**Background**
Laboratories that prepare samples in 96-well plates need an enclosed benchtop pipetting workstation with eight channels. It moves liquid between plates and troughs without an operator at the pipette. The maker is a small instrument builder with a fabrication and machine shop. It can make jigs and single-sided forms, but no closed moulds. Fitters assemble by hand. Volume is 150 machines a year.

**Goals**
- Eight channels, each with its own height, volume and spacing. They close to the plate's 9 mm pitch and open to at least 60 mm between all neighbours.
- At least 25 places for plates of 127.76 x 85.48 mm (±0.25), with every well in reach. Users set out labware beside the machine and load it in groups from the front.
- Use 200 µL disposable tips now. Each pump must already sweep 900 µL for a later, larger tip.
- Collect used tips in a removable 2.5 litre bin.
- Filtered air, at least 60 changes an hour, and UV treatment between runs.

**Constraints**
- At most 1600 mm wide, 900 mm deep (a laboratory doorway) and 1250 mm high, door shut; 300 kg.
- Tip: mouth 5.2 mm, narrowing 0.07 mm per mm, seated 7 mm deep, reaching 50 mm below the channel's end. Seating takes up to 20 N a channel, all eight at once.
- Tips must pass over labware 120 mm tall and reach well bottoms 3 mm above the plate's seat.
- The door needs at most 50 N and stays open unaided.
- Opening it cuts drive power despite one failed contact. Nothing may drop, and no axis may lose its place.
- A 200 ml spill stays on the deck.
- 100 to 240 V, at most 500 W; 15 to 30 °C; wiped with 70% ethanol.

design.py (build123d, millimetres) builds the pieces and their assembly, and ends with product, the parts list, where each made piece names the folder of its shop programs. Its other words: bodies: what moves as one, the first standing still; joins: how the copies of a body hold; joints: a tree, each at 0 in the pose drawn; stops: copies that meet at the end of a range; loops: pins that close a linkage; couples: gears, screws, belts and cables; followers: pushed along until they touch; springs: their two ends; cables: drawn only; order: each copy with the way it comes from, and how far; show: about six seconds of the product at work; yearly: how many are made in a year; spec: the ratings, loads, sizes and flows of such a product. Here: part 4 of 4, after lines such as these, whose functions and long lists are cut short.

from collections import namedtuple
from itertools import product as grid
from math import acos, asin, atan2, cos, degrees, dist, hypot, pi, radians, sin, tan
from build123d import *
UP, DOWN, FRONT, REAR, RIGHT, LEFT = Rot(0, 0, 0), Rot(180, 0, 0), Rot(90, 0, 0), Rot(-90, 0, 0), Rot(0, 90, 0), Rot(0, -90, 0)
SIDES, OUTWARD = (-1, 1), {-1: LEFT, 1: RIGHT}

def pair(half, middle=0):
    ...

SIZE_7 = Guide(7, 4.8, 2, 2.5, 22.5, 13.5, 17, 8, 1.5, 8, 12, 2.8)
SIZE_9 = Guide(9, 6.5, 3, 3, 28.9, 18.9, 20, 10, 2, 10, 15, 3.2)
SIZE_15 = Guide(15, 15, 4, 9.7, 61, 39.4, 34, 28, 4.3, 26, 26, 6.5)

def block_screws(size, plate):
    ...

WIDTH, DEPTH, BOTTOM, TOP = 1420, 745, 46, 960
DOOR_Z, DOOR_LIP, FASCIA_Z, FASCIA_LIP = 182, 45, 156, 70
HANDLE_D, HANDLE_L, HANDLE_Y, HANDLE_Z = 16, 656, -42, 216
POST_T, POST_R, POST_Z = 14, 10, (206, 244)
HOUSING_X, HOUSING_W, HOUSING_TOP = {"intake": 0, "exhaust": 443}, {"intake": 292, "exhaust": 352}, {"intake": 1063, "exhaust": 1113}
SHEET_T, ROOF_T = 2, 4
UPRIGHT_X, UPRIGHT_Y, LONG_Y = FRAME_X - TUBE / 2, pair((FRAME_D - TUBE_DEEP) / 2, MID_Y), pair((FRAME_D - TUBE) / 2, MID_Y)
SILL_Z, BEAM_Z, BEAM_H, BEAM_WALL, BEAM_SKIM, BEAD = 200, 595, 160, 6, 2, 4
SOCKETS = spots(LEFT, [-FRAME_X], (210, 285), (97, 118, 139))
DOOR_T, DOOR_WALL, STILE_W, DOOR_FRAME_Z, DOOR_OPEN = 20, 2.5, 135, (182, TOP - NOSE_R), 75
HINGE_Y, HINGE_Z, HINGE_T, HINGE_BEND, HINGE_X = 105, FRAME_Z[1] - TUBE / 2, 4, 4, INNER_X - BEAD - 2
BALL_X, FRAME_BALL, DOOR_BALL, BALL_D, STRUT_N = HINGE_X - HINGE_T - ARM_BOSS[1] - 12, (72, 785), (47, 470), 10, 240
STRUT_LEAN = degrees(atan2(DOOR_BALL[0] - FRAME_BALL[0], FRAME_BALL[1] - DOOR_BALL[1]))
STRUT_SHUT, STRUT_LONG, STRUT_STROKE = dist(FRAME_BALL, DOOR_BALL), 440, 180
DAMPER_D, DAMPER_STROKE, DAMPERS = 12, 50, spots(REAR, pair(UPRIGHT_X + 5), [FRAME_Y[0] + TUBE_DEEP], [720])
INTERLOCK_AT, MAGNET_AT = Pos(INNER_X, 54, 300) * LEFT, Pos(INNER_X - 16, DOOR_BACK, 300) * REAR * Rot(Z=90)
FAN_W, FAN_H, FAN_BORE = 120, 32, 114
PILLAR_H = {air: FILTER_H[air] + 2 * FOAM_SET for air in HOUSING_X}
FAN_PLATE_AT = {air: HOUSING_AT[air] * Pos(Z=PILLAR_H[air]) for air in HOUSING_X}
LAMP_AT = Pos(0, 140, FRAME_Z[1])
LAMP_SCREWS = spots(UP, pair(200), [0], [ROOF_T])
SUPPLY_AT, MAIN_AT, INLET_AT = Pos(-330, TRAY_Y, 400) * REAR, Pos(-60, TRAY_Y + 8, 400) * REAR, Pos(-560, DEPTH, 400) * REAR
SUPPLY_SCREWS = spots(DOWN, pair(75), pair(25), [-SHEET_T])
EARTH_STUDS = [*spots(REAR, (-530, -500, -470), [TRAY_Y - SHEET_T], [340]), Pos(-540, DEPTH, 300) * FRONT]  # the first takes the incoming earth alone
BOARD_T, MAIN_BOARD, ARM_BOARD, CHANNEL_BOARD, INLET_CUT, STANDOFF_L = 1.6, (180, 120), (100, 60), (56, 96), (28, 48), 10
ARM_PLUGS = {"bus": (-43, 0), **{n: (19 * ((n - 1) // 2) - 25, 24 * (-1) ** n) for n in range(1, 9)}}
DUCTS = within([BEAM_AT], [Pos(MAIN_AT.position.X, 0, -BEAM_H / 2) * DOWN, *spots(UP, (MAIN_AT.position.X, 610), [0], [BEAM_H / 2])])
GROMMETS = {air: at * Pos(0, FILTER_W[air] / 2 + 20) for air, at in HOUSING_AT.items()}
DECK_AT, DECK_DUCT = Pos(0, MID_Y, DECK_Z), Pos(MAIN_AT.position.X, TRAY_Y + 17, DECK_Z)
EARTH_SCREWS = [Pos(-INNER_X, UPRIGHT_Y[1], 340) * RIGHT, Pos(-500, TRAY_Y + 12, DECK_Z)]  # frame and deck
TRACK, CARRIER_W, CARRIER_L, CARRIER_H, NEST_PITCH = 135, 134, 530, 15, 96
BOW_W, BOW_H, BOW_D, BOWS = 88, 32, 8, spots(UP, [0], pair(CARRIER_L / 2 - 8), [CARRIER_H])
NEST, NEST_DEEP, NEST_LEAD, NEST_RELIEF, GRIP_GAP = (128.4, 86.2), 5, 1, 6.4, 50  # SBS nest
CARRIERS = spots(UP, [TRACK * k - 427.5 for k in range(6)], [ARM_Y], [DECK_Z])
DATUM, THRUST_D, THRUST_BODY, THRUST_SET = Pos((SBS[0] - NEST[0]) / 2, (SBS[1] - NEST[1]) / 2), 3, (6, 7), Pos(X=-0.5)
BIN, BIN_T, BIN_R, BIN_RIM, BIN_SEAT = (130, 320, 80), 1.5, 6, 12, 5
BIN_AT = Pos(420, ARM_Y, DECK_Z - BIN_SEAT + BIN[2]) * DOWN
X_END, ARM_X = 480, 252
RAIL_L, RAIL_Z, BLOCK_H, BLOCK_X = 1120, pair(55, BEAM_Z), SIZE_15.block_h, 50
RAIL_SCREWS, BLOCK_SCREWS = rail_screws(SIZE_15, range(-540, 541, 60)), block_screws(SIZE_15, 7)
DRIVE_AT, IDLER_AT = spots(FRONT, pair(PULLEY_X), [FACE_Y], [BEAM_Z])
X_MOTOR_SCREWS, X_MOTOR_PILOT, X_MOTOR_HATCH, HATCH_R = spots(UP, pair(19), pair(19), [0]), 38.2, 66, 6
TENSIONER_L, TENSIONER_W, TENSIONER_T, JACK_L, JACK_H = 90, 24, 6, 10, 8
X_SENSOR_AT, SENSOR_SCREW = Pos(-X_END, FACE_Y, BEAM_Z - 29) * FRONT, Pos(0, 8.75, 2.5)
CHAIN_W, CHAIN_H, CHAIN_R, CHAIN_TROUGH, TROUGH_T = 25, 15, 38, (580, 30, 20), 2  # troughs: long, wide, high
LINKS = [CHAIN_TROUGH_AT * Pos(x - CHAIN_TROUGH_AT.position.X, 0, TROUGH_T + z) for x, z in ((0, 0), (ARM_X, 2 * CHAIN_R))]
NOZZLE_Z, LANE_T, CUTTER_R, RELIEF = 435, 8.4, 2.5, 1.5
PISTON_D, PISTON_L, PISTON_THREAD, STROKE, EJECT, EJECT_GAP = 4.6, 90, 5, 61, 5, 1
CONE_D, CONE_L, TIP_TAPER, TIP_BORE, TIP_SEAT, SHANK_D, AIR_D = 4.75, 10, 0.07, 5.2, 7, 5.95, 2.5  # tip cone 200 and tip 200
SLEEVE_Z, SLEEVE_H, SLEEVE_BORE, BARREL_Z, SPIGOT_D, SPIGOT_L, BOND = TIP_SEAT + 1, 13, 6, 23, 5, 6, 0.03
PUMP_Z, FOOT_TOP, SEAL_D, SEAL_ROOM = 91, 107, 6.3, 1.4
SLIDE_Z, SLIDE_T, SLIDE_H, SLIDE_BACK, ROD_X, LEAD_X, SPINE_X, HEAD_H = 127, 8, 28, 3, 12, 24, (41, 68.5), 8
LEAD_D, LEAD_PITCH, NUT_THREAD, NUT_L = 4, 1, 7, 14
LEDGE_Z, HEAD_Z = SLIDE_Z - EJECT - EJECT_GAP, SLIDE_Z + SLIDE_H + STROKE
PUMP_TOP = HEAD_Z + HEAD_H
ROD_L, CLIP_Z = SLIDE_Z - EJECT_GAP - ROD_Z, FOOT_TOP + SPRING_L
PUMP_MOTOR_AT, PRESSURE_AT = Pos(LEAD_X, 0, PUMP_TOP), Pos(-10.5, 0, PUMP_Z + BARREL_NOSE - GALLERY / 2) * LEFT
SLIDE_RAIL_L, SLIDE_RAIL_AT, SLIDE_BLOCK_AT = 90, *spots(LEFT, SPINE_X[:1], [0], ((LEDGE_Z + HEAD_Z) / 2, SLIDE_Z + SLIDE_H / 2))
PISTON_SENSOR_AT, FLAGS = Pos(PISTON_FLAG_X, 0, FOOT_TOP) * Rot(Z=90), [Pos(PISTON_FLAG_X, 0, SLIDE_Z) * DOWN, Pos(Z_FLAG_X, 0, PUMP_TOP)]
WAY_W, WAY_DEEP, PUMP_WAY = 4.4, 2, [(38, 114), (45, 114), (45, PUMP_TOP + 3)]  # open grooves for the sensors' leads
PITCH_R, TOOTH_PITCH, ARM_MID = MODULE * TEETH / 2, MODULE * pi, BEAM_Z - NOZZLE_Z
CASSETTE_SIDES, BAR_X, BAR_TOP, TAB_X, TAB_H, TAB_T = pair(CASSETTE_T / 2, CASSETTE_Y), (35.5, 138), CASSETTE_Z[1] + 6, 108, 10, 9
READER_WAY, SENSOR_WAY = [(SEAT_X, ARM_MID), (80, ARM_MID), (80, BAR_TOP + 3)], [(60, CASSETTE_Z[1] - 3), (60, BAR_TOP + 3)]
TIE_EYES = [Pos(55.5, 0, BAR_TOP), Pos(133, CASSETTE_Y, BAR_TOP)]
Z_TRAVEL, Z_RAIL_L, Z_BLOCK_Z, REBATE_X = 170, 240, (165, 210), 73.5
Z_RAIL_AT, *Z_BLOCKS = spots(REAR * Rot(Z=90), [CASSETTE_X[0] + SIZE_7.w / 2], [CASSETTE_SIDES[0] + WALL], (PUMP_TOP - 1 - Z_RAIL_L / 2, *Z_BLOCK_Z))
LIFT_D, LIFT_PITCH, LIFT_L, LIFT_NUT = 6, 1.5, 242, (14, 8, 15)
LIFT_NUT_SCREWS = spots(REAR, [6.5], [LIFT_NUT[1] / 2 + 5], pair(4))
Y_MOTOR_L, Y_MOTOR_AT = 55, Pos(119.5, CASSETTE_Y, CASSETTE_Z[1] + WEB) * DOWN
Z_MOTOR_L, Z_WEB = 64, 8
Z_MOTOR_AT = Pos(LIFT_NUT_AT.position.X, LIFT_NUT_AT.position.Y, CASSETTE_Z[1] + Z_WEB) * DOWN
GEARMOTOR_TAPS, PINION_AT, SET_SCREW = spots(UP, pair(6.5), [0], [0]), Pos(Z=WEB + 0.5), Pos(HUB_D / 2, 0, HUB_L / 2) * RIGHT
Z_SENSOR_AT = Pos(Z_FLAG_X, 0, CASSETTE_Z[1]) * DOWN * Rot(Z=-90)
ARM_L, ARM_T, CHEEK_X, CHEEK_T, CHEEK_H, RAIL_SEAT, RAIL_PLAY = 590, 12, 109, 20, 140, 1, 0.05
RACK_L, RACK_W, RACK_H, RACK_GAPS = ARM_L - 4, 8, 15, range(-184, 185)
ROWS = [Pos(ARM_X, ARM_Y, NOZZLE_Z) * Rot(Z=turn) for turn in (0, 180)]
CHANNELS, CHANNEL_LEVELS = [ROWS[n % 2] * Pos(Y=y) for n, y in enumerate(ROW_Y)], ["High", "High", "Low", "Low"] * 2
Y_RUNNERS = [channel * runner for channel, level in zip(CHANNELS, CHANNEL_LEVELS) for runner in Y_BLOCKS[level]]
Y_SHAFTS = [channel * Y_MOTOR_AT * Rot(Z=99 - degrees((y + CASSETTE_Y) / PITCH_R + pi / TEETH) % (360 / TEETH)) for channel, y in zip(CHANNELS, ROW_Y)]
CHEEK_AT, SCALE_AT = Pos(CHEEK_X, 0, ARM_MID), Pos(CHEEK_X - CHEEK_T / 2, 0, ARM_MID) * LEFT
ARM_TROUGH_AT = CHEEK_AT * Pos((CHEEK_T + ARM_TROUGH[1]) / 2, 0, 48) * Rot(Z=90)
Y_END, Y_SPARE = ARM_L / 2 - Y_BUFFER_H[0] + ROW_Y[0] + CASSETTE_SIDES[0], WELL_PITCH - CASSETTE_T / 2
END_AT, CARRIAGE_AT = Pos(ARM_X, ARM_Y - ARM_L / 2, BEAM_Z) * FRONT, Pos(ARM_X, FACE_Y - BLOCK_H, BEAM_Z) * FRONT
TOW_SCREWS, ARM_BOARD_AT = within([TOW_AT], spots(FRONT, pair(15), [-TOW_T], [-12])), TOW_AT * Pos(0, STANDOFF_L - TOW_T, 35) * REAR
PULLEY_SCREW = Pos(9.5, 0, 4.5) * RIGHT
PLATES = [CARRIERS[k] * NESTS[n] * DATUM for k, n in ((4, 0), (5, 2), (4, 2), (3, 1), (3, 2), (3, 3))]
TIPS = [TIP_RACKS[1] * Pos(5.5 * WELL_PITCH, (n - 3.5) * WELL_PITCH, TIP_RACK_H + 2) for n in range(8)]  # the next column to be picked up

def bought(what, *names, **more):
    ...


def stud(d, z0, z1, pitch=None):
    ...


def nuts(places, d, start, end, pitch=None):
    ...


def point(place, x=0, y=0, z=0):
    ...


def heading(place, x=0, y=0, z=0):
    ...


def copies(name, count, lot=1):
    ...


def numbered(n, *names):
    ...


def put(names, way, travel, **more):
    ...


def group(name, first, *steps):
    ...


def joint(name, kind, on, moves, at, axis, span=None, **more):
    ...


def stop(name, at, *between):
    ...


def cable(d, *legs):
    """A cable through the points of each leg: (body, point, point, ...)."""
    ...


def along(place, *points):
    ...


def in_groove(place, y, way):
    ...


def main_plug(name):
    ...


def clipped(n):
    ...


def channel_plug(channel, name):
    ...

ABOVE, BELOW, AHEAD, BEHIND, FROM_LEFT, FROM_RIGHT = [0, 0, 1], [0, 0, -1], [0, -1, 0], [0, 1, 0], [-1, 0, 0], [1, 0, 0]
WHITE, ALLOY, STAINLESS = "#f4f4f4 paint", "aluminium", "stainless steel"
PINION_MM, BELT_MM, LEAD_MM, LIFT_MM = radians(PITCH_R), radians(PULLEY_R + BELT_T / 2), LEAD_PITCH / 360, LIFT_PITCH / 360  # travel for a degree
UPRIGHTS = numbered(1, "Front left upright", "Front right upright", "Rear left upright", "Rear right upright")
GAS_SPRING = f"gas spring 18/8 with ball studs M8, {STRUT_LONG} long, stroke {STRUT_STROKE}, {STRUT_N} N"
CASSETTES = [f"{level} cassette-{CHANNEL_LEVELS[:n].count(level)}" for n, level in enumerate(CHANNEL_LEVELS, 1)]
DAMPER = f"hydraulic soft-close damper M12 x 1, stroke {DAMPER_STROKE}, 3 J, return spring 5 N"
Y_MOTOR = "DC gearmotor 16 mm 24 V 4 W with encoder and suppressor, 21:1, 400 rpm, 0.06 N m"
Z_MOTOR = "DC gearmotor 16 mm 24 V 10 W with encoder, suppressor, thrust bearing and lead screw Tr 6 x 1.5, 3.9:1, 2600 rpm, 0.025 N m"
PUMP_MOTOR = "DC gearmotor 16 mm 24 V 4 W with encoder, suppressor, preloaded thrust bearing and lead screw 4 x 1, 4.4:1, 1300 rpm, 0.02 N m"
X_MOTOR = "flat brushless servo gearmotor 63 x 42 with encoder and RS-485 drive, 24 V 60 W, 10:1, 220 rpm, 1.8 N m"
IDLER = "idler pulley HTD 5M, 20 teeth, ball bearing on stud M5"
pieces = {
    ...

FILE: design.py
    **bought("hexagon spacer M4 x 50, male-female", "Intake pillar", material="steel", finish="zinc steel", grams=16,
             threads=stud(4, 0, -6) + nuts([Pos(Z=PILLAR_H["intake"])], 4, 0, 10)),
    **bought("hexagon spacer M4 x 80, male-female", "Exhaust pillar", material="steel", finish="zinc steel", grams=26,
             threads=stud(4, 0, -6) + nuts([Pos(Z=PILLAR_H["exhaust"])], 4, 0, 10)),
    **bought("HEPA filter H14 220 x 220 x 46", "Intake filter", finish="white plastic", grams=500),
    **bought("HEPA filter H14 280 x 280 x 76", "Exhaust filter", finish="white plastic", grams=1100),
    **bought("fan 120 x 32, 24 V 12 W, 50 m3/h at 150 Pa", "Fan", finish="black plastic", grams=250),
    **bought("sealing washer 4.2 x 8 x 1", "Housing washer", material="rubber EPDM", finish="white rubber", grams=0.1),
    **bought("cable grommet 14 x 4", "Grommet", material="rubber", finish="black rubber", grams=1),
    **bought("cable grommet 32 x 6", "Beam grommet", material="rubber", finish="black rubber", grams=3),
    **bought("cable grommet 22 x 10", "Deck grommet", material="rubber", finish="black rubber", grams=2),
    **bought("end bracket with strain relief, of a cable chain 15 x 25, R 38, 630 long", "Chain end", material="PA6", finish="black plastic", grams=4),
    **bought("P-clip for cable 8", "Cable clip", material="PA6", finish="black plastic", grams=1),
    **bought("UV-C lamp fitting T8 with ballast, 24 V 15 W", "UV lamp", finish="white plastic", grams=450, threads=nuts(LAMP_SCREWS, 4, ROOF_T, 12)),
    **bought("LED bar, blue, 1310 long, 24 V 6 W", "LED bar", material="aluminium", finish=ALLOY, grams=200),
    **bought("enclosed power supply 100-240 V to 24 V 350 W", "Power supply", finish=ALLOY, grams=760, threads=nuts(SUPPLY_SCREWS, 4, SHEET_T, 10)),
    **bought("mains inlet C14 with switch, filter and fuse T5A, snap-in", "Mains inlet", material="PA6", finish="black plastic", grams=60),
    **bought("snap-in panel socket for USB or module bus", "Data socket", material="PA6", finish="black plastic", grams=8),
    **bought("coded safety reed switch, two contacts, 24 V 0.4 A", "Interlock switch", finish="red plastic", grams=60),
    **bought("coded actuator for the safety switch", "Interlock actuator", finish="red plastic", grams=50),
    **bought("self-adhesive semi-closed EPDM foam strip 10 x 6, 2.5 kPa at a third", "Door gasket", "Tray gasket", material="foam", finish="black foam", grams=50),
    **bought("double-sided foam glazing tape 25 x 1", "Glazing tape", "Pane tape", material="foam", finish="black foam", grams=50),
    **bought("self-adhesive polyurethane pad 45 x 12 x 3", "Hinge pad", material="rubber PU", finish="black rubber", grams=2),
    **bought("self-adhesive closed-cell EPDM sponge strip 26 x 14, ends trimmed", "Edge strip", material="rubber EPDM", finish="black rubber", grams=100),
    **bought(DAMPER, "Damper", material="steel", finish="blackened steel", grams=60, threads=stud(DAMPER_D, 0, -54, 1)),
    **bought(DAMPER, "Damper rod", material="steel", finish="chrome", grams=12),
    **bought("spacer sleeve 5.3 x 8 x 6", "Post spacer", material="aluminium", finish=ALLOY, grams=0.5),
    **bought("self-adhesive nylon pad 8 x 4", "Door stop", material="PA6", finish="black plastic", grams=0.3),
    **bought("flanged plain bush 8 x 10 x 7", "Pivot bush", material="acetal (POM)", finish="grey plastic", grams=1),
    **bought("shoulder screw ISO 7379 8 x 8, M6, thread lock", "Pivot screw", material="steel", finish="blackened steel", grams=10, threads=stud(6, 0, -9.5)),
    **bought(GAS_SPRING, "Ball stud", material="steel", finish="zinc steel", grams=10, threads=stud(8, -12, -22)),
    **bought(GAS_SPRING, "Gas spring tube", material="steel", finish="black paint", grams=170),
    **bought(GAS_SPRING, "Gas spring rod", material="steel", finish="chrome", grams=90),
    **bought("linear guide rail size 15 x 1120", "X rail", material="steel", finish="steel", grams=1650),
    **bought("linear guide ball bearing block size 15, interchangeable", "X block", material="steel", finish="steel", grams=180, threads=nuts(BLOCK_SCREWS, 4, 7, 13.5)),
    **bought(f"miniature guide rail size 9 x {RACK_L}", "Y rail", material="stainless steel", finish=STAINLESS, grams=230),
    **bought(f"miniature guide rail size 7 x {Z_RAIL_L}", "Z rail", material="stainless steel", finish=STAINLESS, grams=55),
    **bought(f"miniature guide rail size 7 x {SLIDE_RAIL_L}", "Slide rail", material="stainless steel", finish=STAINLESS, grams=20),
    **bought("linear guide ball bearing block size 9, preloaded, sealed and greased", "Y block", material="stainless steel", finish=STAINLESS, grams=18,
             threads=nuts(block_screws(SIZE_9, 0), 3, 0, SIZE_9.deep)),
    **bought("linear guide ball bearing block size 7, preloaded, sealed and greased", "Z block", "Slide block", material="stainless steel", finish=STAINLESS, grams=10,
             threads=nuts(block_screws(SIZE_7, 0), 2, 0, SIZE_7.deep)),
    **bought("rubber buffer 16 x 20 on a steel stud M4", "Buffer", finish="black rubber", grams=9, threads=stud(4, 0, -8)),
    **bought("rubber buffer 16 x 8 on a steel stud M4", "Short buffer", finish="black rubber", grams=6, threads=stud(4, 0, -8)),
    **bought("rubber buffer 16 x 25 on a steel stud M4", "Long buffer", "Fascia buffer", finish="black rubber", grams=10, threads=stud(4, 0, -8)),
    **bought(X_MOTOR, "X motor", finish="black paint", grams=420, threads=nuts(X_MOTOR_SCREWS, 4, BEAM_WALL - BEAM_SKIM, 14)),
    **bought(X_MOTOR, "X motor shaft", material="steel", finish="steel", grams=16),
    **bought("toothed pulley HTD 5M, 20 teeth, bore 8", "Drive pulley", material="aluminium", finish=ALLOY, grams=28, threads=nuts([PULLEY_SCREW], 3, 0, 6)),
    **bought(IDLER, "Idler pulley", material="aluminium", finish=ALLOY, grams=30),
    **bought(IDLER, "Idler stud", material="steel", finish="steel", grams=9, threads=stud(5, TENSIONER_T, 0.5)),
    **bought("toothed belt HTD 2500-5M-9", "Belt", material="rubber", finish="black rubber", grams=90),
    **bought("slotted optical sensor 5 V, gap 4", "X home sensor", "Z home sensor", "Piston home sensor", finish="black plastic", grams=2),
    **bought("self-adhesive absolute scale tape 10 x 1.5", "Scale tape", finish="black plastic", grams=35),
    **bought("read head for the absolute scale, 5 V, 0.01 mm", "Scale sensor", finish="black plastic", grams=5),
    **bought(Y_MOTOR, "Y motor", finish="steel", grams=50, threads=nuts(GEARMOTOR_TAPS, 2, 0, 4.6)),
    **bought(Y_MOTOR, "Y motor shaft", material="steel", finish="steel", grams=1),
    **bought(Z_MOTOR, "Z motor", finish="steel", grams=65, threads=nuts(GEARMOTOR_TAPS, 2, 0, 4.6)),
    **bought(Z_MOTOR, "Z lead screw", material="stainless steel", finish=STAINLESS, grams=42, threads=stud(LIFT_D, Z_WEB, LIFT_L, LIFT_PITCH)),
    **bought("block nut for lead screw Tr 6 x 1.5, oiled sintered bronze", "Z nut", material="sintered bronze", finish="bronze", grams=8,
             threads=nuts([UP], LIFT_D, *pair(LIFT_NUT[2] / 2), LIFT_PITCH) + nuts(LIFT_NUT_SCREWS, 3, 5, 5 + LIFT_NUT[1])),
    **bought(PUMP_MOTOR, "Pump motor", finish="black paint", grams=38),
    **bought(PUMP_MOTOR, "Lead screw", material="stainless steel", finish=STAINLESS, grams=9, threads=stud(LEAD_D, -12, LEDGE_Z - PUMP_TOP - 10, LEAD_PITCH)),
    **bought("anti-backlash nut for lead screw 4 x 1, preload 8 N, nose M7 x 0.5", "Lead nut", material="brass", finish="brass", grams=5,
             threads=stud(NUT_THREAD, 0, -6) + nuts([UP], LEAD_D, -NUT_L, 6, LEAD_PITCH)),
    **bought("pressure sensor 5 V, 100 mbar, port M3", "Pressure sensor", finish="black plastic", grams=2, threads=stud(3, 0, -3.5)),
    **bought("robot pipette tip 200 ul", "Tip", material="PP", finish="#e8c84a plastic", grams=0.4, prop=True),
    **bought("SBS microplate, 96 wells", "Microplate", material="PP", finish="white plastic", grams=50, prop=True),
    **bought("SBS tip rack, 96 places", "Tip rack", material="PP", finish="#2f7fd0 plastic", grams=90, prop=True),
}
bodies = {
    "frame": UPRIGHTS,
    "door": [*numbered(1, "Door pane", "Left stile", "Right stile", "Lower door rail", "Upper door rail", "Left handle post", "Right handle post",
                       "Handle bar", "Left hinge arm", "Right hinge arm", "Interlock actuator", "Glazing tape", "Edge strip"), *copies("Post spacer", 4),
             *copies("Post screw", 4), *copies("Hinge screw", 6), *copies("Pivot bush", 2), *copies("Actuator screw", 2), "Ball stud-2", "Ball stud-4",
             *copies("Hinge rivet nut", 6), *copies("Actuator rivet nut", 2), *copies("Arm boss", 2), *copies("Door magnet", 2)],
    "arm": [copy for count, *names in (
        (1, "Carriage", "End plate", "Belt anchor", "Belt clamp", "X flag pin", "Tow bracket", "Arm board"),
        (2, "Anchor screw", "Clamp screw", "Cheek", "Y rack", "Scale tape", "Cable trough", "Short buffer", "Long buffer", "Ledge pin", "Tow screw", "Chain nut"),
        (4, "X block", "Arm standoff", "Arm board screw"), (6, "End screw", "Carriage screw", "Trough screw"), (8, "Rack screw", "Cheek dowel", "Y rail"),
        (16, "Block screw"), (64, "Y rail screw")) for name in names for copy in copies(name, count)] + ["Chain end-2", *copies("Chain screw", 2, 2)],
    "x drive": numbered(1, "X motor shaft", "Drive pulley", "Pulley set screw"),
    "idler": ["Idler pulley-1"], "plate": ["Microplate-1"], "bin": ["Waste bin-1"],
    "carrier": ["Carrier-1", *copies("Carrier handle", 2), *copies("Carrier screw", 4), *copies("Thrust pin", 5)],
}
X_RANGE = [-X_END - ARM_X, X_END - ARM_X]
joints = [
    # Both gas springs hold the door open; shut, they are past centre and hold it with the two magnets
    joint("door", "hinge", "frame", "door", [0, HINGE_Y, HINGE_Z], FROM_LEFT, [0, DOOR_OPEN], holds_by=numbered(1, "Gas spring tube", "Gas spring rod")),
    joint("x motor", "hinge", "frame", "x drive", point(DRIVE_AT), BEHIND, [x / BELT_MM for x in X_RANGE]),
    joint("idler", "hinge", "frame", "idler", point(IDLER_AT), BEHIND),
    joint("x", "slide", "frame", "arm", point(CARRIAGE_AT), FROM_RIGHT, X_RANGE),
    joint("carrier", "slide", "frame", "carrier", point(CARRIERS[0]), ABOVE, [0, 4], lifts_off=True, after={"door": DOOR_OPEN}),
    joint("plate", "slide", "frame", "plate", point(PLATES[0]), ABOVE, [0, NEST_DEEP - 1.5], lifts_off=True, after={"door": DOOR_OPEN}),
    joint("bin", "slide", "frame", "bin", point(BIN_AT), ABOVE, [0, 1], lifts_off=True, after={"door": DOOR_OPEN}),
]
stops = [stop("door", 0, "Left stile-1", "Door stop-1"), stop("door", DOOR_OPEN, "Left hinge arm-1", "Hinge pad-1"),
         stop("x", X_RANGE[0], "X block-2", "Buffer-2"), stop("x", X_RANGE[1], "X block-4", "Buffer-4")]
couples = [{"follows": "idler", "drive": "x motor", "between": ["Idler pulley-1", "Drive pulley-1"], "belt": "Belt-1"},
           {"follows": "x", "drive": "x motor", "ratio": BELT_MM, "between": ["Belt anchor-1", "Drive pulley-1"], "belt": "Belt-1"}]
loops, followers, springs, channel_steps = [], [], [], []
INTO_BEAM, DROP = along(DUCTS[0], (0, 0, 20), (0, 0, 0), (0, 0, -25)), along(DECK_DUCT, (0, 0, 40), (0, -2, 0), (0, -4, -18), (0, -20, -90))
RISER = INTO_BEAM + along(DUCTS[2], (-600, 0, -100), (-60, 0, -100), (0, 0, -30), (0, 0, 0), (0, 0, 30))  # beyond the arm's travel
TO_ROOF = [*RISER, point(DUCTS[2], 0, -15, 190), *clipped(0)]
STUD_ENDS = [along(stud_at, (0, 0, 10), (0, 6, 22)) for stud_at in EARTH_STUDS]
cables = [
    *[cable(2.5, ("frame", *along(INLET_AT, (x, y, -22), (x + 10, y, -34)), *along(SUPPLY_AT, (-130, pole, 15), (-107.5, pole, 15))))
      for x, y, pole in ((-7, -15, -30), (7, -15, -20))],  # live and neutral
    cable(2.5, ("frame", *along(INLET_AT, (0, 10, -22), (0, 14, -34)), *STUD_ENDS[0][::-1])),  # earth
    cable(2.5, ("frame", *STUD_ENDS[2], *along(SUPPLY_AT, (-125, -10, 15), (-107.5, -10, 15)))),
    cable(2.5, ("frame", *STUD_ENDS[1], *STUD_ENDS[3][::-1])),
    *[cable(2.5, ("frame", *start, *along(screw, (0, 0, 16), (0, 0, 2.2)))) for start, screw in zip(STUD_ENDS[1:], EARTH_SCREWS)],
    cable(7, ("frame", *along(SUPPLY_AT, (107.5, 0, 15), (135, 0, 15)), *main_plug("supply")[::-1])),  # 24 V, two cores
    cable(8, ("frame", *main_plug("bus"), *INTO_BEAM, *along(DUCTS[1], (0, 0, -20), (0, 0, 0), (14, -3, 22)), point(LINKS[0], -15, 0, CHAIN_H / 2))),
    cable(CHAIN_H, ("frame", *along(LINKS[0], (15, 0, CHAIN_H / 2), (60, 0, CHAIN_H / 2))),
          ("arm", *along(LINKS[1] * Pos(15, 0, CHAIN_H / 2), (125, 0, -2 * CHAIN_R), (125 + CHAIN_R, 0, -CHAIN_R), (125, 0, 0), (40, 0, 0), (0, 0, 0)))),
    cable(8, ("arm", *along(LINKS[1], (-15, 0, CHAIN_H / 2), (-45, 0, 0)), *along(ARM_BOARD_AT * Pos(*ARM_PLUGS["bus"]), (0, 0, 30), (0, 0, BOARD_T + 5)))),
    cable(5, ("frame", *main_plug("x motor"), *INTO_BEAM, *along(DRIVE_AT, (480, 0, -25), (80, 0, -30), (31.5, 0, -30)))),
    cable(2.5, ("frame", *main_plug("x home"), *INTO_BEAM, *along(DUCTS[1], (-8, 0, -20), (-8, 0, 0), (-30, 0, 12)),
                *along(X_SENSOR_AT, (-140, 118, -15), (-152, 114, 3), (-158, 90, 4), (-158, 0, 4), (-130, -12, 3), (-30, -3, 3), (-4, -3, 2)))),
    cable(4, ("frame", *main_plug("door"), *RISER, [UPRIGHT_X - 40, 690, 720], [UPRIGHT_X, 640, 740], [UPRIGHT_X, 190, 740], [UPRIGHT_X - 10, 104, 660],
              [UPRIGHT_X - 10, 100, 420], *along(INTERLOCK_AT, (80, 30, 6), (38, 0, 6)))),
    cable(4, ("frame", *main_plug("lamp"), *TO_ROOF, *along(LAMP_AT, (200, 450, -30), (200, 300, -20), (200, 60, -12), (200, 18, -12)))),
    *[cable(3, ("frame", *main_plug(air), *TO_ROOF, *way, *along(GROMMETS[air], (0, 0, -30), (0, 0, 0), (0, 0, PILLAR_H[air] + 8)),
                point(FAN_PLATE_AT[air], 0, FAN_W / 2, 15))) for air, way in (("intake", clipped(1)), ("exhaust", []))],
    cable(3, ("frame", *main_plug("light"), *DROP, [-600, 90, 120], [-600, 23, 130], [-600, 23, FASCIA_Z])),
    *[cable(3, ("frame", *main_plug("modules" if k else "usb"), *DROP, *along(socket, (0, 0, -90), (0, 0, -18)))) for k, socket in enumerate(SOCKETS)],
]
joins = [
    *[[rail, post, "weld"] for rail in numbered(1, "Front base rail", "Deck rail", "Front top rail") for post in UPRIGHTS[:2]],  # MIG
    *[[rail, post, "weld"] for rail in ("Rear base rail-1", "Deck rail-2", "Rear top rail-1", "X beam-1") for post in UPRIGHTS[2:]],
    *[[rail, post, "weld"] for rail in ("Side rail-1", "Left eaves rail-1") for post in UPRIGHTS[::2]],
    *[[rail, post, "weld"] for rail in ("Side rail-2", "Right eaves rail-1") for post in UPRIGHTS[1::2]],
    *[[rail, base, "weld"] for rail in (*copies("Foot rail", 2), "Floor bearer-1") for base in numbered(1, "Front base rail", "Rear base rail")],
    *[[bearer, rail, "weld"] for bearer in copies("Deck bearer", 2) for rail in copies("Deck rail", 2)],
    *[[pad, f"Deck rail-{k // 3 + 1}", "weld"] for k, pad in enumerate(copies("Dowel pad", 2) + copies("Deck pad", 4))],
    *[[*numbered(n, "Bearer pad", "Deck bearer"), "weld"] for n in (1, 2)], *[[*numbered(n, "Deck dowel", "Dowel pad"), "press"] for n in (1, 2)],
    *[[boss, f"Foot rail-{n}", "weld"] for n in (1, 2) for boss in copies("Foot boss", 2, n)],
    *[[boss, post, "weld"] for boss, post in zip(copies("Stud boss", 2), UPRIGHTS)],
    *[[f"Pivot boss-{n}", f"{side} eaves rail-1", "weld"] for n, side in enumerate(("Left", "Right"), 1)],
    *[[f"Arm boss-{n}", f"{side} hinge arm-1", "weld"] for n, side in enumerate(("Left", "Right"), 1)],
    *[[f"Door magnet-{n}", f"{side} stile-1", "glue"] for n, side in enumerate(("Left", "Right"), 1)],
    *[[nut, f"{side} stile-1", "crimp"] for n, side in enumerate(("Left", "Right"), 1) for nut in copies("Hinge rivet nut", 3, n)],
    *[[nut, "Right stile-1", "crimp"] for nut in copies("Actuator rivet nut", 2)],
    *[[rail, stile, "weld"] for rail in numbered(1, "Lower door rail", "Upper door rail") for stile in numbered(1, "Left stile", "Right stile")],  # TIG
    *[["Glazing tape-1", piece, "glue"] for piece in numbered(1, "Door pane", "Lower door rail", "Upper door rail", "Left stile", "Right stile")],
    *[["Edge strip-1", piece, "glue"] for piece in numbered(1, "Door pane", "Lower door rail")],
    *[["Handle bar-1", post, "glue"] for post in numbered(1, "Left handle post", "Right handle post")],
    ["Pivot bush-1", "Left hinge arm-1", "press"], ["Pivot bush-2", "Right hinge arm-1", "press"],
    *[["Door gasket-1", tube, "glue"] for tube in (*numbered(1, "Deck rail", "Front top rail"), *UPRIGHTS[:2])],
    ["LED bar-1", "Deck rail-1", "glue"], ["Light guide-1", "LED bar-1", "glue"],
    *[[pad, post, "glue"] for pad, post in zip(copies("Door stop", 2), UPRIGHTS)],
    *[[pad, "Front top rail-1", "glue"] for pad in copies("Hinge pad", 2)], ["Tray gasket-1", "Deck-1", "glue"],
    *[[f"Pane tape-{n}", f"{side} {piece}-1", "glue"] for n, side in enumerate(("Left", "Right"), 1) for piece in ("surround", "pane")],
    *[[gasket, f"{air} filter-1", "glue"] for air in ("Exhaust", "Intake") for gasket in copies(f"{air} gasket", 2)],
    ["Mains inlet-1", "Back panel-1", "snap"], *[[socket, "Port plate-1", "snap"] for socket in copies("Data socket", 6)],
    *[[clinch, "Electronics tray-1", "press"] for clinch in copies("Standoff", 6) + copies("Earth stud", 3)], ["Earth stud-4", "Back panel-1", "press"],
    *[[clinch, "Tow bracket-1", "press"] for clinch in copies("Arm standoff", 4)],
    *[[pin, f"Carrier-{n}", "press"] for n in range(1, 7) for pin in copies("Thrust pin", 5, n)],
    *[[pin, f"Cheek-{n}", "press"] for n in (1, 2) for pin in copies("Cheek dowel", 4, n)],
    *[[pin, "Deck-1", "press"] for pin in copies("Deck pin", 12)], *[[pin, "Carriage-1", "press"] for pin in ("X flag pin-1", *copies("Ledge pin", 2))],
    *[[carrier, "Deck-1", "rests"] for carrier in copies("Carrier", 6)[1:]],
    *[[f"Microplate-{n}", f"Carrier-{k}", "rests"] for n, k in ((2, 6), (3, 5), (4, 4), (5, 4), (6, 4))],
    *[[rack, "Carrier-2", "rests"] for rack in copies("Tip rack", 3)], *[[tip, "Tip rack-2", "rests"] for tip in copies("Tip", 8)],
]
for n, x in enumerate(pair(BALL_X), 1):
    bodies |= {f"strut {n}": [f"Gas spring tube-{n}"], f"strut rod {n}": [f"Gas spring rod-{n}"]}
    joints += [joint(f"strut {n}", "hinge", "frame", f"strut {n}", [x, *FRAME_BALL], FROM_LEFT),
               joint(f"strut rod {n}", "slide", f"strut {n}", f"strut rod {n}", [x, *DOOR_BALL], heading(Rot(X=STRUT_LEAN), z=-1),
                     [STRUT_LONG - STRUT_STROKE - STRUT_SHUT, STRUT_LONG - STRUT_SHUT])]
    loops.append({"between": [f"strut rod {n}", "door"], "at": [x, *DOOR_BALL], "axis": FROM_LEFT})

for n, side in enumerate(("Left", "Right"), 1):  # the dampers brake the last 13 degrees of the door's way
    bodies[f"damper {n}"] = [f"Damper rod-{n}"]
    joints.append(joint(f"damper {n}", "slide", "frame", f"damper {n}", point(DAMPERS[n - 1]), AHEAD, [0, DAMPER_STROKE]))
    followers.append({"joint": f"damper {n}", "between": [f"Damper rod-{n}", f"{side} stile-1"], "toward": 1})

# Channels cannot pass each other: one has its whole range only if its neighbours move on ahead of it.
Y_RANGES = {n: [-Y_END - (n - 1) * Y_SPARE, Y_END + (8 - n) * Y_SPARE] for n in range(1, 9)}
Y_STOPS = ["Short buffer-1", "Long buffer-2", *CASSETTES, "Long buffer-1", "Short buffer-2"]
for n, (at, plate) in enumerate(zip(CHANNELS, CASSETTES), 1):
    cassette, pump, row = f"cassette {n}", f"pump {n}", 2 - n % 2
    outward, inward, sideways = heading(at, x=1), heading(at, x=-1), heading(at, y=1)
    bodies |= {body: [copy for count, *names in lots for name in names for copy in copies(name, count, n)] for body, lots in {
        cassette: [(1, "Y motor", "Z motor", "Z rail", "Z home sensor", "Z sensor screw", "Scale sensor", "Channel board"), (6, "Z rail screw"),
                   (2, "Y block", "Y motor screw", "Z motor screw", "Scale sensor screw", "Board screw"), (8, "Y block screw")],
        f"y drive {n}": [(1, "Y motor shaft", "Y pinion", "Y set screw")], f"z drive {n}": [(1, "Z lead screw")],
        pump: [(1, "Pump frame", "Z nut", "Z flag pin", "Pump motor", "Slide rail", "Piston home sensor", "Piston sensor screw", "Piston seal", "Barrel", "Mandrel",
                "Pressure sensor", "Return spring"), (2, "Z block", "Z nut screw", "Pump motor screw"), (3, "Slide rail screw"), (8, "Pump screw")],
        f"lead screw {n}": [(1, "Lead screw")], f"ejector {n}": [(1, "Ejector sleeve", "Push rod", "E-clip")],
        f"piston {n}": [(1, "Slide", "Piston", "Piston screw", "Slide block", "Lead nut", "Piston flag pin"), (4, "Slide screw")]}.items()}
    bodies[cassette].insert(0, plate)
    others_aside = {f"y motor {k}": Y_RANGES[k][k > n] / PINION_MM for k in Y_RANGES if k != n}
    joints += [
        joint(f"y {n}", "slide", "arm", cassette, point(Y_RUNNERS[2 * n - 1]), BEHIND, Y_RANGES[n], after=others_aside),
        joint(f"y motor {n}", "hinge", cassette, f"y drive {n}", point(at * Y_MOTOR_AT), (ABOVE, BELOW)[row - 1], [y / PINION_MM for y in Y_RANGES[n]], after=others_aside),
        joint(f"z {n}", "slide", cassette, pump, point(at * Z_BLOCKS[0]), BELOW, [0, Z_TRAVEL]),
        joint(f"z motor {n}", "hinge", cassette, f"z drive {n}", point(at * Z_MOTOR_AT), ABOVE, [0, Z_TRAVEL / LIFT_MM]),
        joint(f"piston {n}", "slide", pump, f"piston {n}", point(at * SLIDE_BLOCK_AT), ABOVE, [-EJECT - EJECT_GAP, STROKE]),
        joint(f"pump motor {n}", "hinge", pump, f"lead screw {n}", point(at * PUMP_MOTOR_AT), BELOW, [(-EJECT - EJECT_GAP) / LEAD_MM, STROKE / LEAD_MM]),
        joint(f"ejector {n}", "slide", pump, f"ejector {n}", point(at, x=ROD_X, z=PUMP_Z), BELOW, [0, EJECT]),
    ]
    stops += [stop(f"y {n}", Y_RANGES[n][0], plate, Y_STOPS[n - 1]), stop(f"y {n}", Y_RANGES[n][1], plate, Y_STOPS[n + 3]),
              stop(f"z {n}", 0, f"Pump frame-{n}", plate), stop(f"z {n}", Z_TRAVEL, f"Z block-{2 * n - 1}", plate),
              *[stop(f"piston {n}", end, *numbered(n, "Slide", "Pump frame")) for end in (-EJECT - EJECT_GAP, STROKE)],
              stop(f"ejector {n}", 0, *numbered(n, "Ejector sleeve", "Mandrel"))]
    couples += [{"follows": f"y {n}", "drive": f"y motor {n}", "ratio": PINION_MM, "between": [f"Y rack-{row}", f"Y pinion-{n}"]},
                {"follows": f"z {n}", "drive": f"z motor {n}", "ratio": LIFT_MM, "between": numbered(n, "Z nut", "Z lead screw")},
                {"follows": f"piston {n}", "drive": f"pump motor {n}", "ratio": LEAD_MM, "between": numbered(n, "Lead nut", "Lead screw")}]
    followers.append({"joint": f"ejector {n}", "between": numbered(n, "Push rod", "Slide"), "toward": -1})
    springs.append({"copy": f"Return spring-{n}", "from": [pump, point(at, x=ROD_X, z=FOOT_TOP)], "to": [f"ejector {n}", point(at, x=ROD_X, z=CLIP_Z)]})
    joins += [[*numbered(n, *two), "press"] for two in (("Z flag pin", "Pump frame"), ("Piston flag pin", "Slide"))]
    joins += [[*numbered(n, *two), "glue"] for two in (("Mandrel", "Barrel"), ("Barrel", "Pump frame"), ("Pressure sensor", "Pump frame"))]
    # The pump's leads are tied to its motor and roll in a loop to the cassette's front eye; the bus rolls in the trough and is tied to the rear eye.
    motor_top, loop = along(at * PUMP_MOTOR_AT, (-6, 0, 52), (-6, 0, 100)), along(at * TIE_EYES[0], (-20, 1, 118), (-3, 2, 90), (0, 2, 4), (3, 3, 30), (4, 4, 70))
    lane, trough_z = (TIE_EYES[1].position.X - CHEEK_X) * outward[0], ARM_TROUGH_AT.position.Z - ARM_MID + TROUGH_T + 1.5
    trough, eye = Pos((ROWS[row - 1] * CHEEK_AT).position) * Pos(lane, 0, trough_z), Pos(point(at * TIE_EYES[1], z=-7.5))
    fall = trough.position.Z - eye.position.Z
    cables += [
        cable(2, (cassette, *along(at * Y_MOTOR_AT, (0, 0, -Y_MOTOR_L), (-8, -4, -Y_MOTOR_L - 10), (-16, -7, -40)), channel_plug(at, "y motor"))),
        cable(2, (cassette, *along(at * Z_MOTOR_AT, (0, 0, -Z_MOTOR_L), (5, -10, -Z_MOTOR_L - 10), (24, -12, -40)), channel_plug(at, "z motor"))),
        cable(1.5, (cassette, point(at * Z_SENSOR_AT, 2, 12, 1), *in_groove(at, CASSETTE_SIDES[1], SENSOR_WAY), channel_plug(at, "z home"))),
        cable(1.5, (cassette, *in_groove(at, CASSETTE_SIDES[1], READER_WAY), channel_plug(at, "y scale"))),
        cable(2, (pump, *motor_top), (cassette, *loop, channel_plug(at, "pump motor"))),
        cable(1.5, (pump, *along(at * PRESSURE_AT, (4, 0, 3), (30, 0, 3), (120, 0, 0)), *motor_top), (cassette, *loop, channel_plug(at, "pressure"))),
        cable(1.5, (pump, point(at * PISTON_SENSOR_AT, 3, -5.5, 2), *in_groove(at, LANE_T / 2, PUMP_WAY),
                    *along(at * PUMP_MOTOR_AT, (9, 4, 7), (9, 3, 52)), motor_top[1]), (cassette, *loop, channel_plug(at, "piston home"))),
        cable(3, ("arm", *along(ARM_BOARD_AT * Pos(*ARM_PLUGS[n]), (0, 0, BOARD_T + 5), (0, 0, 22)), *along(trough, (0, 310, 45), (0, 275, 10), (0, 250, 2), (0, 235, 1))),
              (cassette, *along(eye, (0, -110, fall + 1), (0, -130, fall + 2), (0, -145, fall / 2), (0, -130, 0), (0, -15, 0), (0, 0, 0)),
               *along(at * TIE_EYES[1], (8, 2, -6), (9, 2, 6), (0, 6, 80)), channel_plug(at, "bus"))),
    ]
    channel_steps += [
        group(f"barrel {n}", f"Barrel-{n}", put(f"Mandrel-{n}", BELOW, 10)),
        group(f"ejector {n}", f"Ejector sleeve-{n}", put(f"Push rod-{n}", ABOVE, 10)),
        group(f"slide guide {n}", f"Slide rail-{n}", put(f"Slide block-{n}", BELOW, 32)),
        group(f"z guide {n}", f"Z rail-{n}", put(copies("Z block", 2, n), ABOVE, 75)),
        group(f"slide {n}", f"Slide-{n}", put(f"Piston flag pin-{n}", BELOW, 8)),
        group(pump, f"Pump frame-{n}", put(f"Z flag pin-{n}", ABOVE, 8), put(f"@slide guide {n}", inward, 55),
              put(copies("Slide rail screw", 3, n), inward, 60, aside={f"Slide block-{n}": [0, 0, 42]}),
              put(f"Piston home sensor-{n}", sideways, 10), put(f"Piston sensor screw-{n}", ABOVE, 12),
              put(f"Piston seal-{n}", BELOW, 15), put(f"@barrel {n}", BELOW, 15), put(f"Piston-{n}", ABOVE, 90),  # lead-in first through the seal
              put(f"@slide {n}", sideways, 20), put(copies("Slide screw", 4, n), inward, 50), put(numbered(n, "Lead nut", "Piston screw"), ABOVE, 25),
              put(numbered(n, "Pump motor", "Lead screw"), ABOVE, 110), put(copies("Pump motor screw", 2, n), ABOVE, 10),
              put(f"Pressure sensor-{n}", inward, 6), put(f"Return spring-{n}", sideways, 12),
              put(f"@ejector {n}", BELOW, 115), put(numbered(n, "E-clip", "Z nut"), heading(at, y=-1), 10), put(copies("Z nut screw", 2, n), sideways, 15)),
        group(f"channel {n}", plate, put(numbered(n, "Y motor", "Y motor shaft"), ABOVE, 20), put([*copies("Y motor screw", 2, n), f"Z home sensor-{n}"], BELOW, 15),
              put(numbered(n, "Y pinion", "Z sensor screw"), BELOW, 12), put(f"Y set screw-{n}", heading(Y_SHAFTS[n - 1], x=1), 8),
              put(f"@z guide {n}", sideways, 15), put(copies("Z rail screw", 6, n), sideways, 20, aside=dict.fromkeys(copies("Z block", 2, n), [0, 0, -17])),
              put(f"@{pump}", sideways, 25), put(copies("Pump screw", 8, n), sideways, 15),
              put(numbered(n, "Z motor", "Z lead screw"), ABOVE, LIFT_L + 5), put(copies("Z motor screw", 2, n), BELOW, 15),
              put([*copies("Y block", 2, n), f"Scale sensor-{n}"], outward, 55), put(copies("Scale sensor screw", 2, n), outward, 15),
              {"put": copies("Y block screw", 8, n), "path": [heading(at, x=-8.5), heading(at, y=20)]},
              put(f"Channel board-{n}", sideways, 15), put(copies("Board screw", 2, n), sideways, 15)),
    ]
joins += [[*numbered(n, "Scale tape", "Cheek"), "glue"] for n in (1, 2)]

order = [  # the frame is welded, machined, tapped and coated before its first grommet; cables go in before the covers
    {"put": ["Front base rail-1", "Rear base rail-1"]}, put(copies("Foot rail", 2), ABOVE, 50), put(copies("Foot boss", 4), BELOW, 20),
    put(UPRIGHTS, ABOVE, 50), put("Stud boss-1", FROM_RIGHT, 10), put("Stud boss-2", FROM_LEFT, 10),

    put(numbered(1, "Deck rail", "Front top rail"), AHEAD, 50), put(["Deck rail-2", "Rear top rail-1", "X beam-1"], BEHIND, 70),
    put(["Side rail-1", "Left eaves rail-1"], FROM_LEFT, 50), put(["Side rail-2", "Right eaves rail-1"], FROM_RIGHT, 50), put(copies("Deck bearer", 2), BELOW, 160),
    put("Floor bearer-1", BELOW, 50), put(copies("Dowel pad", 2) + copies("Deck pad", 4) + copies("Bearer pad", 2), ABOVE, 20),
    put("Pivot boss-1", FROM_LEFT, 45), put("Pivot boss-2", FROM_RIGHT, 45),
    put("Beam grommet-1", BELOW, 15), put(["Beam grommet-2", "Beam grommet-3"], ABOVE, 15), put("Floor-1", BELOW, 20), put(copies("Floor screw", 8), BELOW, 12),
    *[group(f"foot {n}", f"Foot stem-{n}", put(f"Foot lock nut-{n}", ABOVE, 40), put(f"Foot-{n}", BELOW, 20), put(f"Sole washer-{n}", BELOW, 10),
            put(f"Sole screw-{n}", BELOW, 18)) for n in range(1, 5)],
    *[put(f"@foot {n}", BELOW, 35) for n in range(1, 5)],
    put("Deck-1", AHEAD, 730),
    put([*copies("Deck screw", 6), *copies("Deck dowel", 2), *copies("Deck pin", 12), "Deck grommet-1", "Earth screw-2", "Tray gasket-1", "Chain trough-1"], ABOVE, 25),
    put("Chain end-1", ABOVE, 25), put([*copies("Chain screw", 2), "Chain screw-5"], ABOVE, 30),
    put(copies("Cable clip", 2), AHEAD, 15), put(copies("Clip screw", 2), AHEAD, 15), put("Earth screw-1", FROM_RIGHT, 15),
    *[put(numbered(n, "Damper", "Damper rod"), BEHIND, 70) for n in (1, 2)],
    group("tray", "Electronics tray-1", put(copies("Standoff", 6) + copies("Earth stud", 3), AHEAD, 15),
          put(numbered(1, "Power supply", "Main board") + copies("Earth nut", 3), BEHIND, 20),
          put(copies("Supply screw", 4), AHEAD, 12), put(copies("Main board screw", 6), BEHIND, 12)),
    {"put": ["@tray"], "path": [[0, -60, 0], [0, 0, 20], [WIDTH, 0, 0]]}, put(copies("Tray screw", 4), AHEAD, 12),
    put(copies("X rail", 2), AHEAD, 700), put(copies("Rail screw", 2 * len(RAIL_SCREWS)), AHEAD, 30),
    *[{"put": copies("X block", 2, n), "path": [[(RAIL_L + SIZE_15.block_l) / 2 + 2 - x, 0, 0], [0, -700, 0]]} for n, x in enumerate(pair(BLOCK_X, ARM_X), 1)],
    put([*copies("Buffer", 4), "X home sensor-1", "Tensioner-1", "Jack block-1"], AHEAD, 30),
    put(numbered(1, "X motor", "X motor shaft"), BEHIND, 90),
    put([*copies("X motor screw", 4), *copies("Tensioner screw", 2), *copies("Jack block screw", 2), "X sensor screw-1", "Drive pulley-1"], AHEAD, 25),
    {"put": ["Pulley set screw-1"], "path": [[16, 0, 0], [0, -700, 0]]}, put(numbered(1, "Idler stud", "Idler pulley"), AHEAD, 15),
    {"put": ["Belt-1"], "in_place": "wound"},  # endless: laid over the pulleys with the tensioner slack
    put("Jack screw-1", FROM_LEFT, 20), {"put": ["Belt anchor-1"], "path": [[0, 0, -3], [0, -30, 0]]}, put("Belt clamp-1", AHEAD, 30),
    {"put": copies("Clamp screw", 2), "path": [[0, 0, 13], [0, -20, 0]]},
    *channel_steps,
    *[group(f"cheek {n}", f"Cheek-{n}", put([*copies("Y rail", 4, n), f"Scale tape-{n}"], heading(row, x=-1), 10), put(copies("Y rail screw", 32, n), heading(row, x=-1), 15),
            put(f"Cable trough-{n}", heading(row, x=1), 10), put(copies("Trough screw", 3, n), heading(row, x=1), 30),
            put(copies("Cheek dowel", 2, 2 * n - 1), heading(row, y=-1), 10), put(copies("Cheek dowel", 2, 2 * n), heading(row, y=1), 10)) for n, row in enumerate(ROWS, 1)],
    group("tow", "Tow bracket-1", put(copies("Arm standoff", 4), AHEAD, 12), put("Chain end-2", ABOVE, 10), put(copies("Chain screw", 2, 2), ABOVE, 25),
          put(copies("Chain nut", 2), BELOW, 10), put("Arm board-1", BEHIND, 20), put(copies("Arm board screw", 4), BEHIND, 12)),
    group("end", "End plate-1", put(Y_STOPS[:2], BEHIND, 10)),
    group("arm", "Carriage-1", put(["X flag pin-1", *copies("Ledge pin", 2)], BEHIND, 15), put(Y_STOPS[-2:], AHEAD, 10),
          put("@tow", AHEAD, 80), put(copies("Tow screw", 2), AHEAD, 12),
          put("@cheek 1", AHEAD, 20), put("@cheek 2", AHEAD, 20), put(copies("Carriage screw", 6), BEHIND, 25),
          *[put(f"@channel {n}", AHEAD, 360) for n in range(8, 0, -1)],
          *[{"put": [f"Y rack-{n}"], "path": [heading(row, x=-2), [0, -ARM_L, 0]]} for n, row in enumerate(ROWS, 1)], put(copies("Rack screw", 8), ABOVE, 20),
          put("@end", AHEAD, 40), put(copies("End screw", 6), AHEAD, 25)),
    put("@arm", AHEAD, 700), put(copies("Block screw", 16) + copies("Anchor screw", 2), AHEAD, 20),
    {"group": "roof", "steps": [
        {"put": ["Roof-1"]}, put("UV lamp-1", BELOW, 20),
        put([*copies("Lamp screw", 2), *copies("Grommet", 2), *copies("Exhaust pillar", 4), *copies("Intake pillar", 4), *numbered(1, "Exhaust gasket", "Intake gasket")], ABOVE, 15),
        put(numbered(1, "Exhaust filter", "Intake filter"), ABOVE, 90), put(numbered(2, "Exhaust gasket", "Intake gasket"), ABOVE, 10),
        put(numbered(1, "Exhaust plate", "Intake plate"), ABOVE, 10), put(copies("Pillar screw", 8) + copies("Fan", 2), ABOVE, 12),
        put(copies("Fan screw", 8), ABOVE, 40), put(numbered(1, "Exhaust housing", "Intake housing"), ABOVE, 130),
        put(copies("Housing washer", 8), ABOVE, 5), put(copies("Housing screw", 8), ABOVE, 12)]},
    group("handle", "Handle bar-1", put("Left handle post-1", FROM_LEFT, 12), put("Right handle post-1", FROM_RIGHT, 12)),
    {"group": "door", "steps": [
        {"put": numbered(1, "Left stile", "Right stile")}, put(numbered(1, "Lower door rail", "Upper door rail"), BEHIND, 30),
        put(copies("Hinge rivet nut", 6) + copies("Actuator rivet nut", 2) + copies("Door magnet", 2), BEHIND, 15),
        put("Glazing tape-1", AHEAD, 10), put("Door pane-1", AHEAD, 50), put("Edge strip-1", BELOW, 20), put(copies("Post spacer", 4), AHEAD, 10),
        put("@handle", AHEAD, 10), put([*copies("Post screw", 4), "Interlock actuator-1"], BEHIND, 40),
        put(copies("Actuator screw", 2), BEHIND, 20)]},
    put("Interlock switch-1", FROM_LEFT, 20), put(copies("Interlock screw", 2), FROM_LEFT, 20),
    put("@roof", ABOVE, 70), put(copies("Roof screw", 6), ABOVE, 12), put(["Door gasket-1", "LED bar-1", *copies("Door stop", 2), *copies("Fascia buffer", 2)], AHEAD, 20),
    put("Light guide-1", AHEAD, 20), put("Fascia-1", AHEAD, 80), put(copies("Fascia washer", 4), BELOW, 5), put(copies("Fascia screw", 4), BELOW, 14),
    group("left hinge", "Left hinge arm-1", put("Arm boss-1", FROM_RIGHT, 10), put("Pivot bush-1", FROM_LEFT, 10)),
    group("right hinge", "Right hinge arm-1", put("Arm boss-2", FROM_LEFT, 10), put("Pivot bush-2", FROM_RIGHT, 10)),
    {"put": ["@left hinge"], "path": [[40, 0, 0], [0, 0, -80], [0, -220, 0]]}, {"put": ["@right hinge"], "path": [[-40, 0, 0], [0, 0, -80], [0, -220, 0]]},
    *[{"put": [f"Pivot screw-{n}"], "path": [[-side * 60, 0, 0], [0, 0, -80], [0, -140, 0]]} for n, side in enumerate(SIDES, 1)], put("@door", AHEAD, 60),
    *[{"put": copies("Hinge screw", 3, n), "path": [[0, 250, 0], [side * 200, 0, 0]]} for n, side in enumerate(SIDES, 1)],
    *[{"put": numbered(n, "Gas spring tube", "Gas spring rod") + copies("Ball stud", 2, n), "path": [[-side * 20, 0, 0], [0, 200, 0], [side * 200, 0, 0]]}
      for n, side in enumerate(SIDES, 1)],
    # The pads go on last: without them the door opens far enough for the gas springs to go on at their free length.
    *[{"put": [f"Hinge pad-{n}"], "path": [[0, 5, -5], [-side * 60, 0, 0], [0, 200, -100]]} for n, side in enumerate(SIDES, 1)],
    *[group(f"carrier {n}", f"Carrier-{n}", put(copies("Thrust pin", 5, n) + copies("Carrier handle", 2, n), ABOVE, 15),
            put(copies("Carrier screw", 4, n), BELOW, 25)) for n in range(1, 7)],
    *[{"put": [f"@carrier {n}"], "path": [[0, 0, 50], [0, 20, 0], [-WIDTH, 0, 0]]} for n in range(1, 7)],
    put("Waste bin-1", ABOVE, 30), put(copies("Microplate", 6) + copies("Tip rack", 3), ABOVE, 20), put(copies("Tip", 8), ABOVE, 55),
    group("back", "Back panel-1", put("Earth stud-4", BEHIND, 15), put("Earth nut-4", AHEAD, 15)),
    put("@back", BEHIND, 20), put([*copies("Back screw", 8), "Mains inlet-1"], BEHIND, 30),
    group("left side", "Left surround-1", put("Port plate-1", FROM_RIGHT, 10), put(copies("Port screw", 2), FROM_RIGHT, 12), put(copies("Data socket", 6), FROM_LEFT, 35)),
    put("@left side", FROM_LEFT, 30), put("Right surround-1", FROM_RIGHT, 30),
    *[put(names, way, 25) for n, side, way in ((1, "Left", FROM_LEFT), (2, "Right", FROM_RIGHT)) for names in (
        copies("Surround washer", 6, n), copies("Surround screw", 6, n), [f"Pane tape-{n}", *copies("Inner pane washer", 4, n)], f"{side} pane-1",
        copies("Outer pane washer", 4, n), copies("Pane screw", 4, n))],
]


def all_channels(name, value):
    return {f"{name} {n}": value for n in range(1, 9)}


def dip(piston):
    moves = all_channels("z motor", (Z_TRAVEL - 15.5) / LIFT_MM), all_channels("pump motor", piston / LEAD_MM), all_channels("z motor", 0)
    return [{"move": move, "seconds": 0.4} for move in moves]


def go_to(x, spread):
    return {"move": {"x motor": (x - ARM_X) / BELT_MM, **{f"y motor {n}": (y + DATUM.position.Y) / PINION_MM for n, y in enumerate(spread, 1)}}, "seconds": 1}


def lifted_out(act, name, travel, grip, at, newtons, *by):
    return {"act": act, "joint": name, "from": 0, "to": travel, "grip": grip, "at": at, "hold": "Deck-1", "by": by,
            "curve": [[0, newtons], [travel, newtons]], "source": "worked"}


DOSE = 200 / (pi * PISTON_D ** 2 / 4)  # stroke for 200 microlitres
SPREAD = [-96, -69, -51, -18, 18, 51, 69, 96]
DOOR_PULL = [[0, 20], [0.3, 42], [2, 32], [15, 11], [30, -11], [45, -23], [60, -25], [DOOR_OPEN, -21]]
DOOR_GRIP = {"grip": "Handle bar-1", "at": [0, HANDLE_Y, HANDLE_Z], "hold": "Foot-1", "by": copies("Gas spring tube", 2) + copies("Door magnet", 2), "source": "worked"}
TIP_FIT = {"mate": "tip 200", "from": 0, "by": ["cone"], "source": "worked"}

product = {
    "name": "Eight-channel pipetting workstation", "yearly": 150,
    "pieces": pieces, "bodies": bodies, "joins": joins, "joints": joints, "stops": stops, "loops": loops, "couples": couples,
    "followers": followers, "springs": springs, "cables": cables, "order": order,
    "show": [{"light": True, "seconds": 0.3}, {"move": {"door": DOOR_OPEN}, "seconds": 1}, *dip(DOSE), go_to(ARM_X - 2 * TRACK, SPREAD), *dip(0),
             go_to(TIPS[0].position.X, [0] * 8), {"move": all_channels("z motor", (NOZZLE_Z - TIPS[0].position.Z) / LIFT_MM), "seconds": 0.5}],
    "spec": {
        "size": [WIDTH, DEPTH - HANDLE_Y + POST_R, HOUSING_TOP["exhaust"]], "grams": 234000, "volts": 230, "watts": 350,
        "mates": [["Carrier-1", "SBS nest"], ["Microplate-1", "SBS plate"], ["Microplate-1", "wells 96"], ["Mandrel-1", "pitch 9"],
                  ["Mandrel-1", "tip cone 200"], ["Tip-1", "tip 200"]],
        "wetted": ["Tip-1", "Microplate-1"], "meets": ["water", "ethanol"], "range_c": [15, 30],
        "work": [{"drive": "x motor", "by": "motor", "out": "x", "travel": 2 * X_END, "newtons": 40, "rated": 1800},
                 {"drive": "y motor 1", "by": "motor", "out": "y 1", "travel": 2 * Y_END + 7 * Y_SPARE, "newtons": 5, "rated": 60},
                 {"drive": "z motor 1", "by": "motor", "out": "z 1", "travel": Z_TRAVEL, "newtons": 20, "rated": 25},
                 {"drive": "pump motor 1", "by": "motor", "out": "piston 1", "travel": STROKE + EJECT + EJECT_GAP, "newtons": 32, "rated": 20}],
        "acts": [
            {"act": "door", "joint": "door", "from": 0, "to": DOOR_OPEN, **DOOR_GRIP, "curve": DOOR_PULL},
            lifted_out("lift carrier off its pins", "carrier", 4, "Carrier handle-1", point(CARRIERS[0] * BOWS[0], z=BOW_H - BOW_D / 2), 21),
            lifted_out("plate in nest", "plate", NEST_DEEP - 1.5, "Microplate-1", point(PLATES[0], z=10), 4,
                       ["Microplate-1", "Thrust pin-21"], "friction at the two walls and at the bought sprung pin, which presses with 5 N"),
            {"act": "shut door", "joint": "door", "from": DOOR_OPEN, "to": 0, **DOOR_GRIP, "curve": [[angle, -force] for angle, force in DOOR_PULL[::-1]]},
            {"act": "tip on", **TIP_FIT, "to": TIP_SEAT, "grip": "Mandrel-1", "at": point(CHANNELS[0], z=3), "hold": "Tip rack-2",
             "curve": [[0, 0], [6.4, 1], [TIP_SEAT, 20]]},
            {"act": "tip eject", **TIP_FIT, "to": EJECT, "grip": "Ejector sleeve-1", "at": point(CHANNELS[0], z=SLEEVE_Z), "hold": "Mandrel-1",
             "curve": [[0, 0], [1, 16], [1.6, 1], [EJECT, 0]]},
            lifted_out("lift out waste bin", "bin", 1, "Waste bin-1", point(BIN_AT, y=BIN[1] / 2 + BIN_RIM - 2), 2),
        ],
    },
}
